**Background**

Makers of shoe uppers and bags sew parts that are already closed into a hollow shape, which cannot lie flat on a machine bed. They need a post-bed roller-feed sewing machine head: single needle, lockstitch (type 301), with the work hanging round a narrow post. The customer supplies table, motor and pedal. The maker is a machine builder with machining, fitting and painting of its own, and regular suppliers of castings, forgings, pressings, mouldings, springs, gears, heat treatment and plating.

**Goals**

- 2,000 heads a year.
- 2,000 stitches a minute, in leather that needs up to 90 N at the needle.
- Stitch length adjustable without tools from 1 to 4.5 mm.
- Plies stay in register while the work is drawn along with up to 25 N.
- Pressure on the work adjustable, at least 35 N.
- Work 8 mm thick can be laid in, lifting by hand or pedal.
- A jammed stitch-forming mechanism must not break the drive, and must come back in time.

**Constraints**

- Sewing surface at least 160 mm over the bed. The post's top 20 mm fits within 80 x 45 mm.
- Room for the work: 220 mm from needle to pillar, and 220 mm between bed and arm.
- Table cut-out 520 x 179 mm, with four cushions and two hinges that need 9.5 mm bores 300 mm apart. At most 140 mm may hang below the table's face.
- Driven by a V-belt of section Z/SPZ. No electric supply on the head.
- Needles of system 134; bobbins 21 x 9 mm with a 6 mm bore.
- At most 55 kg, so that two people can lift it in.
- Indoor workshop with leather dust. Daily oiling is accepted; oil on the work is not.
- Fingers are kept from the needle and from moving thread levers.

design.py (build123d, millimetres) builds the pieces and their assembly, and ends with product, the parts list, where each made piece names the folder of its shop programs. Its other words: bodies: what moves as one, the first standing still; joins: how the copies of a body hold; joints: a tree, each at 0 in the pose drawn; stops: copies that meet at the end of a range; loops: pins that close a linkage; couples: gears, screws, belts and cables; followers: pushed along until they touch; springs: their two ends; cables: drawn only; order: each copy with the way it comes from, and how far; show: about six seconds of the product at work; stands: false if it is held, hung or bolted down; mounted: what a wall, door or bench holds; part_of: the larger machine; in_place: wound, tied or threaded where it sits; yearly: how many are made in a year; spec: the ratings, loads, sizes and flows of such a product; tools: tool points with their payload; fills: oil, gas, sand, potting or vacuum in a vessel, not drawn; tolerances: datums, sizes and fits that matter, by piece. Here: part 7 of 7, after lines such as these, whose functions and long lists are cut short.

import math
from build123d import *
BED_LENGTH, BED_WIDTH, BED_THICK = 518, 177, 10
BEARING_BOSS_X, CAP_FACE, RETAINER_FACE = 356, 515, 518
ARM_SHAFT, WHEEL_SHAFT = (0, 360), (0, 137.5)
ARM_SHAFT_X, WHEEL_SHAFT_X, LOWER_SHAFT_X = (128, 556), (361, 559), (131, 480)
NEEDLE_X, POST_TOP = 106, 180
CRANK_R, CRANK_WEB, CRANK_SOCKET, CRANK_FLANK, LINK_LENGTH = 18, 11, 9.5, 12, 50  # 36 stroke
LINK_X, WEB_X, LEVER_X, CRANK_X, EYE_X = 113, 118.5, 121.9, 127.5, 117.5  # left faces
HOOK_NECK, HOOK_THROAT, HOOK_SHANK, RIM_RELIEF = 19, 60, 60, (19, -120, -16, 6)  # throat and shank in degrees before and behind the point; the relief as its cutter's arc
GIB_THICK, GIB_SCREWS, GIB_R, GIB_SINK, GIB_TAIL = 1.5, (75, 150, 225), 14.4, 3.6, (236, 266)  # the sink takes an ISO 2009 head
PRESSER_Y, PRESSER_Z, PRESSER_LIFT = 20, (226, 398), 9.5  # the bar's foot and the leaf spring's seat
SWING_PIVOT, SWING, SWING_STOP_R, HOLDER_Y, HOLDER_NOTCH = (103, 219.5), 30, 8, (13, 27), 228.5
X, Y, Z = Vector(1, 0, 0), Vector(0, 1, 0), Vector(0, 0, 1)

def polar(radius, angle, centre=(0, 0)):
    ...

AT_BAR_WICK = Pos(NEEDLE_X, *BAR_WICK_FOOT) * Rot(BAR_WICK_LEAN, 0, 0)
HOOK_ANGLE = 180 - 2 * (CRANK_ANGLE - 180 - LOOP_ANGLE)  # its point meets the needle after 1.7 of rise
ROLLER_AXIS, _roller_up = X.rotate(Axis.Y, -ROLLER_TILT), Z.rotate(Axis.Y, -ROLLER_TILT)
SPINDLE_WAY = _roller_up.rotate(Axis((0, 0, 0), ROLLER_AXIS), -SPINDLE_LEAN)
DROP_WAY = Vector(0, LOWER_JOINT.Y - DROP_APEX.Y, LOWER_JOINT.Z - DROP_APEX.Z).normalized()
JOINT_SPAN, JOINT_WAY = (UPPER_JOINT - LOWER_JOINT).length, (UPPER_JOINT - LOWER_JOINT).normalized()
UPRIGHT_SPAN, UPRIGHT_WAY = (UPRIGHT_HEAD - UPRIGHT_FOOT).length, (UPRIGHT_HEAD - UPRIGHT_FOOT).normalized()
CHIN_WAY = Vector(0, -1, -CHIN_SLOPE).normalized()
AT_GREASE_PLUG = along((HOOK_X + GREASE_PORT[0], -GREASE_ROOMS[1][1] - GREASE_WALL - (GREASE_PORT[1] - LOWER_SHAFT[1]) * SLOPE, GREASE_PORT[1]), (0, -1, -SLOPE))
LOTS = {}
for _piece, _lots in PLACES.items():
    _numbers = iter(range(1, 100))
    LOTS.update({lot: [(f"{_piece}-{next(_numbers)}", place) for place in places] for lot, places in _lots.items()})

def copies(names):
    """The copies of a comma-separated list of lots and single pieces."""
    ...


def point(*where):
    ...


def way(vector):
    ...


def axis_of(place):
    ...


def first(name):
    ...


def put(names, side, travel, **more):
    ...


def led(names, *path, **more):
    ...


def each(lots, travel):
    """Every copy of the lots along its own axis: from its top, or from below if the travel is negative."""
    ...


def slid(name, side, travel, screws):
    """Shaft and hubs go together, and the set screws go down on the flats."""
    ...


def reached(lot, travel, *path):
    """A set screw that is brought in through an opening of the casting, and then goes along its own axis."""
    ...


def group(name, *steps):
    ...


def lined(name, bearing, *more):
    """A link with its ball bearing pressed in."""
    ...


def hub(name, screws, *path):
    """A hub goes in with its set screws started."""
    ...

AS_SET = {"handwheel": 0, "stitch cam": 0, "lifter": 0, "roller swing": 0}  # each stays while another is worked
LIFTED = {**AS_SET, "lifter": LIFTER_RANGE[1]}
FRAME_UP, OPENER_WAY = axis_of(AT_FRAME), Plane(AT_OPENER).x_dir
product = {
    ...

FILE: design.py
    "order": sum([
        # Frame and bushes; those of the upright shaft are pressed to a gauge on the mating shaft's bore
        first("Bed"), each("lower bushes", -27), each("small bed bushes, case bush", -14), each("foot bush", -18), put("backstop cup, backstop rollers", -X, 24), each("plate pins", 12),
        put("Arm", Z, 30), each("arm bolts", 30), each("arm dowels", -20), each("arm bushes", -27), each("small arm bushes, pillar bush", -14), each("presser bush", -20),
        put("upright bush", UPRIGHT_WAY, 95), each("bed felts", 10), put("Rock shaft felt", CHIN_WAY, 22), each("release stop", 16),
        # Stitch regulator, belts and handwheel shaft
        hub("Rock lever", "rock lever screw", (25, 0, 0), (0, 100, 0)), put("End bearing outer ring, End bearing inner ring", -X, 20),
        group("stitch regulator", first("Feed eccentric"), each("cam stop", 30), put("Stitch cam", X, 30),
              lined("Feed rod", "feed rod", each("feed rod bush", 8)), put("@Feed rod with bearing", X, 30),
              lined("Needle feed rod", "needle rod", each("needle rod bush", 8)), put("@Needle feed rod with bearing", X, 30),
              put("Cam washer", X, 10), put("Cam wave washer", X, 10), put("Cam circlip", X, 10)),
        put("@stitch regulator", -Z, 420),
        put("upper drive pulley", Y, 90), put("lower drive pulley", Y, 90), led("arm pulley", (0, 0, -25), (0, 90, 0)),
        group("safety coupling", first("Safety hub"), put("Safety pulley", X, 10), put("first plunger, first plunger ball", -X, 18),
              put("second plunger, second plunger ball", -X, 18)), put("@safety coupling", -Z, 80),
        [{"put": ["Upper belt-1"], "in_place": "wound"}, {"put": ["Lower belt-1"], "in_place": "wound"}],  # endless: laid round the pulleys before the shafts go in
        slid("Handwheel shaft", X, 170, "upper drive pulley screw, lower drive pulley screw"), reached("eccentric screw", 22, (0, 0, -25), (35, 0, 0), (0, 100, 0)),
        put("wheel outer ring, wheel inner ring", X, 70), put("wheel retainer", X, 60), each("retainer screws", 12),
        # Arm shaft, take-up and rock shaft
        put("Release lever", -X, 85), put("Release washer", -X, 85), each("release pivot", 12),
        # Crank, link, lever and rocker go together on the bench: the crank pin's web lies on the anvil, and a sleeve bears on each inner ring
        group("crank unit", first("Crank pin"),
              lined("Take-up lever", "take-up", put("Take-up pin", -X, 20)), put("@Take-up lever with bearing", X, 25),
              lined("Needle link", "link"), put("@Needle link with bearing", -X, 10),
              put("Needle crank", X, 12), each("crank pin screw", 12),
              group("rocker", first("Take-up rocker"), each("rocker hub bushes", -8), put("Rocker bush", -X, 8)), put("@rocker", X, 25)),
        led("@crank unit", (0, 14, 2), (-100, 0, 0), turn={"at": point(CRANK_X, *ARM_SHAFT), "axis": way(X), "angle": -40}),  # the lever's eye swings out through its slot
        put("Arm shaft", X, 400), each("rocker pivot", 40), reached("crank screw", 15, (-100, 0, 0)), reached("arm pulley screw", 14, (0, 0, -30), (0, 100, 0)),
        put("arm outer ring, arm inner ring", X, 60), hub("Presser guide", "guide screw", (0, -31, 0), (-60, 0, 0)),
        hub("rock collar", None, (-90, 0, 0)), put("Rock shaft", -X, 340), slid("Rock crank", -X, 50, "rock crank screw"), each("rock pivot", 24),
        # Lower shaft and feed shafts
        hub("pulley collar", None, (0, 0, -70)), hub("thrust collar", None, (0, 0, -70)), slid("Lower shaft", -X, 450, "safety hub screw"),
        group("grease case", first("Grease case"), led("Hook gear", (-10.6, 0, 0), (0, 0, 60)), put("Grease plug", axis_of(AT_GREASE_PLUG), 6)),
        led("@grease case", (-18, 0, 0), (0, 0, 70)), each("hook gear screw", 8),
        put("foot mitre", -UPRIGHT_WAY, 50), led("top mitre", (-25, 0, 0), (0, 40, 0)), slid("Upright shaft", -UPRIGHT_WAY, 440, "foot mitre screw, top mitre screw"),
        group("clutch", first("Clutch lever"), put("drive cup, drive rollers", X, 24)), put("@clutch", -Z, 40), each("clutch pivot", 22),
        hub("clutch collar", None, (0, 0, -40)), put("case mitre", -UPRIGHT_WAY, 40),
        group("brake", first("Brake band"), put("Brake drum", -X, 22), put("Brake spring", -Z, 12), put("Brake screw", -Z, 32)), put("@brake", -Z, 40),
        slid("Feed shaft", X, 420, "case mitre screw, drum screw"), put("Brake pin", Y, 26), slid("feed mitre", -X, 20, "feed mitre screw"),
        # Roller drive and presser bar
        group("head bracket", first("Head bracket"), each("bracket bushes", -18), put("drop mitre", -DROP_WAY, 20),
              slid("Drop spindle", DROP_WAY, 30, "drop mitre screw"), put("upper sleeve", DROP_WAY, 14), put("head mitre", -DROP_WAY, 30)),
        put("@head bracket", -X, 60), each("bracket screws", 18), led("pillar mitre", (-20, 0, 0), (0, 0, -10), (0, 40, 0)),
        hub("feed collar", None, (30, 0, 0), (0, 0, -15), (0, 60, 0)), slid("Top feed shaft", X, 440, "head mitre screw"), reached("pillar mitre screw", 8, (0, -15, 0), (0, 0, -32), (0, 55, 0)),
        each("lifter shim", 5), put("Presser lifter", -X, 12), each("lifter pivot", 16), put("Presser bar", -Z, 150), each("wicks", 50),
        each("bracket dowels", -14),  # reamed and driven once bar and shaft run free in the bracket
        # Posts
        group("feed post", first("Feed post"), group("post shaft", first("Post shaft"), put("wheel pinion", Z, 10)), put("@post shaft", -Z, 220),
              put("pinion bush", -Z, 220),  # with a tubular drift, up to its stop
              put("Post bush", -Z, 26), group("feed wheel", first("Feed wheel"), put("wheel gear", -X, 8)), put("@feed wheel", X, 12), put("Wheel stud", X, 14),
              put("Feed post plate", -Z, 70), each("feed post screws", 16), slid("post mitre", -Z, 16, "post mitre screw"), put("Feed post dowel", -Y, 10)),
        led("@feed post", (0, 0, 45), (-8, 0, 0), (0, 0, 18), (0, -120, 0)),
        group("hook post", first("Hook post"), each("hook bushes", -18), put("Hook post plate", -Z, 10), each("hook post screws", 16), put("Hook post dowel, Hook shaft felt", -Y, 20), each("post felt", 25),
              put("Hook shaft", Z, 170), slid("Hook pinion", -Z, 22, "hook pinion screw"), hub("Hook", "hook screw, duct screw", (0, 0, 25)),
              group("bobbin case", first("Bobbin case"), put("Bobbin", Z, 14), put("Latch spring", Z, 12), put("Latch ball", Z, 8), put("Bobbin latch", Z, 5), put("Latch pin", -X, 7),
                    put("Bobbin spring", -Y, 8), each("bobbin spring screws", 4)),
              put("Hook felt, Race felt", Z, 16), put("@bobbin case", Z, 12), put("Hook gib", Vector(polar(1, HOOK_ANGLE + (HOOK_SHANK + GIB_TAIL[1]) / 2)), 20),
              [{"put": [copy], "path": [way(Z * 4.2), way(Vector(polar(10, HOOK_ANGLE + turn)))]} for (copy, _), turn in zip(LOTS["gib screws"], GIB_SCREWS)],  # the case's notch is turned over each for the driver
              put("Case opener", OPENER_WAY, 25), each("opener pivot", 20), each("fork felt", 5)),
        put("@hook post", Z, 25), each("grease case screws", 8),
        put("Needle plate", Z, 26), each("needle plate screws", 8), put("Hook cap", Z, 68), put("Cap wave washer", -Z, 12), each("cap pivot", 12),
        put("front post cover", -Y, 10), put("rear post cover", Y, 10), each("post cover screws", 10), each("plate washers", 8), each("plate screws", 20),
        # Needle frame, presser spring, roller and its jointed shaft
        group("needle frame", first("Needle frame"), hub("Bar clamp", "clamp screw", (20, 0, 0)), put("Needle bar", -FRAME_UP, 130), put("Needle", -FRAME_UP, 8), each("needle screw", 4),
              put("Link felt", FRAME_UP, 10)),
        led("@needle frame", (-8, 0, 0), (0, -1.5, 0), (-60, 0, 0)), put("Frame wave washer", -X, 40), each("frame pivot", 40), put("Frame guide pin", Y, 55),
        put("Bar felt", axis_of(AT_BAR_WICK), 80),
        put("Presser leaf spring", -X, 330), put("Pressure screw", Z, 20),
        slid("Roller holder", -Z, 15, "holder screw"), each("swing stop", 8), put("Finger guard", X, 20), each("finger guard screw", 12),
        group("jointed shaft", first("Joint tube"), put("Joint spring", JOINT_WAY, 50), put("Joint rod", JOINT_WAY, 20), each("drive pin, upper pin, lower pin", 10)),
        put("@jointed shaft", DROP_WAY, 9),
        group("roller unit", first("Roller housing"),
              group("roller spindle", first("Roller spindle"), put("lower sleeve", SPINDLE_WAY, 14), put("spindle bush", -SPINDLE_WAY, 20), put("roller pinion", -SPINDLE_WAY, 10)),
              put("@roller spindle", SPINDLE_WAY, 30), group("roller", first("Presser roller"), put("roller gear", -ROLLER_AXIS, 8)),
              put("@roller", ROLLER_AXIS, 15), each("roller pivot", 22)),
        put("Swing bar", Y, 10), put("Swing wave washer", Y, 5), each("swing pivot", 16), put("swing plunger, swing plunger ball", Y, 12),
        put("@roller unit", -X, 40, aside={copy: way(JOINT_WAY * 10) for copy in copies("Joint tube, lower pin")}), each("housing screws", 12), put("Swatch", -Y, 60),
        # Thread path
        put("Tension plate", -Y, 10), each("tension plate screws", 12), each("thread pins", 5), put("Spare seat", -Y, 5),
        group("tension stud", first("Tension stud"), put("Release pin", Y, 20)), put("@tension stud", -Y, 24),
        put("inner disc", -Y, 30), put("outer disc", -Y, 30), put("Release disc", -Y, 30), put("Tension spring", -Y, 30),

        group("tension knob", first("Tension knob"), put("Tension nut", -Y, 12)), put("@tension knob", -Y, 25),  # the two come out of the mould as one
        put("Pretension stud", -Y, 12), put("inner small disc", -Y, 20), put("outer small disc", -Y, 20), put("Pretension spring", -Y, 20), put("Pretension nut", -Y, 12),
        put("Thread regulator", -Y, 10), put("Lower thread guide", CHIN_WAY, 10), each("guide screws", 12), put("Wire guide, Guide rod", -Y, 12),
        put("Check spring", -Y, 12), put("Check spring cup", -Y, 14), put("Check spring stud", -Y, 24),
        # Handwheel, covers and guards
        put("Button spring", Y, 25), put("Stitch button", Y, 45), put("Button clip", X, 10), put("Handwheel", X, 60), each("handwheel screws", 12),
        put("arm retainer", X, 50), put("Shaft cap", X, 50), each("cap screws", 30), put("Face cover", -X, 20), each("face screws", 50), put("Take-up guard", Z, 60), each("guard screws", 10),
        put("Sealing cap", UPRIGHT_WAY, 10), put("Pillar cover, Arm cover", Y, 10), each("rear cover screws", 10), each("bearing plugs", 8), put("Front plug, Side plug, Warning label, Number plate", -Y, 12), each("rivets", 8),
        put("Pedal rod", Z, 55), put("Pedal lever", X, 12), each("pedal shim, pedal pivot, pedal rod pivot", 16), led("Pedal rod nut", (0, -3, 0), (0, 0, 20)),
        put("Case gasket", -Z, 10), put("Bottom cover", -Z, 10), each("case screws", 14), put("Support leg", -Z, 10), each("leg screws", 12),
    ], []),
    "show": [
        {"move": LIFTED, "seconds": 0.6}, {"move": {**LIFTED, "roller swing": SWING}, "seconds": 0.5}, {"move": LIFTED, "seconds": 0.5},
        {"move": AS_SET, "seconds": 0.6}, {"move": {**AS_SET, "handwheel": 1440}, "seconds": 4, "steady": True},
    ],
    "tolerances": {"together": [["Arm", "Bed"], ["Arm", "Head bracket"]]},
    "stands": False,
    "mounted": ["Bed-1"],  # it hangs in the table on two hinges and four cushions
    "part_of": "sewing unit with table and motor",
    "spec": {"size": [583, BED_WIDTH, 569], "grams": 47000, "rpm": 2500,
             "mates": [["Arm-1", "housing seat 6202", point(CAP_FACE, *ARM_SHAFT), way(X)], ["Arm-1", "housing seat 6202", point(RETAINER_FACE, *WHEEL_SHAFT), way(X)],
                       ["Arm-1", "housing seat 6201", point(WHEEL_SHAFT_X[0], *WHEEL_SHAFT), way(-X)], ["Handwheel shaft-1", "shaft seat 6201"]],
             "work": [{"drive": "handwheel", "by": "motor", "out": "needle bar", "travel": 2 * CRANK_R, "newtons": 100, "rated": 2100},
                      {"drive": "lifter", "by": "hand", "out": "presser bar", "travel": PRESSER_LIFT, "newtons": 40}],
             "loads": [{"joint": "handwheel", "newton_metres": 4}, {"on": "Needle plate-1", "newtons": 100, "way": [0, 0, -1], "at": point(NEEDLE_X + 2, 0, POST_TOP)}]},
}
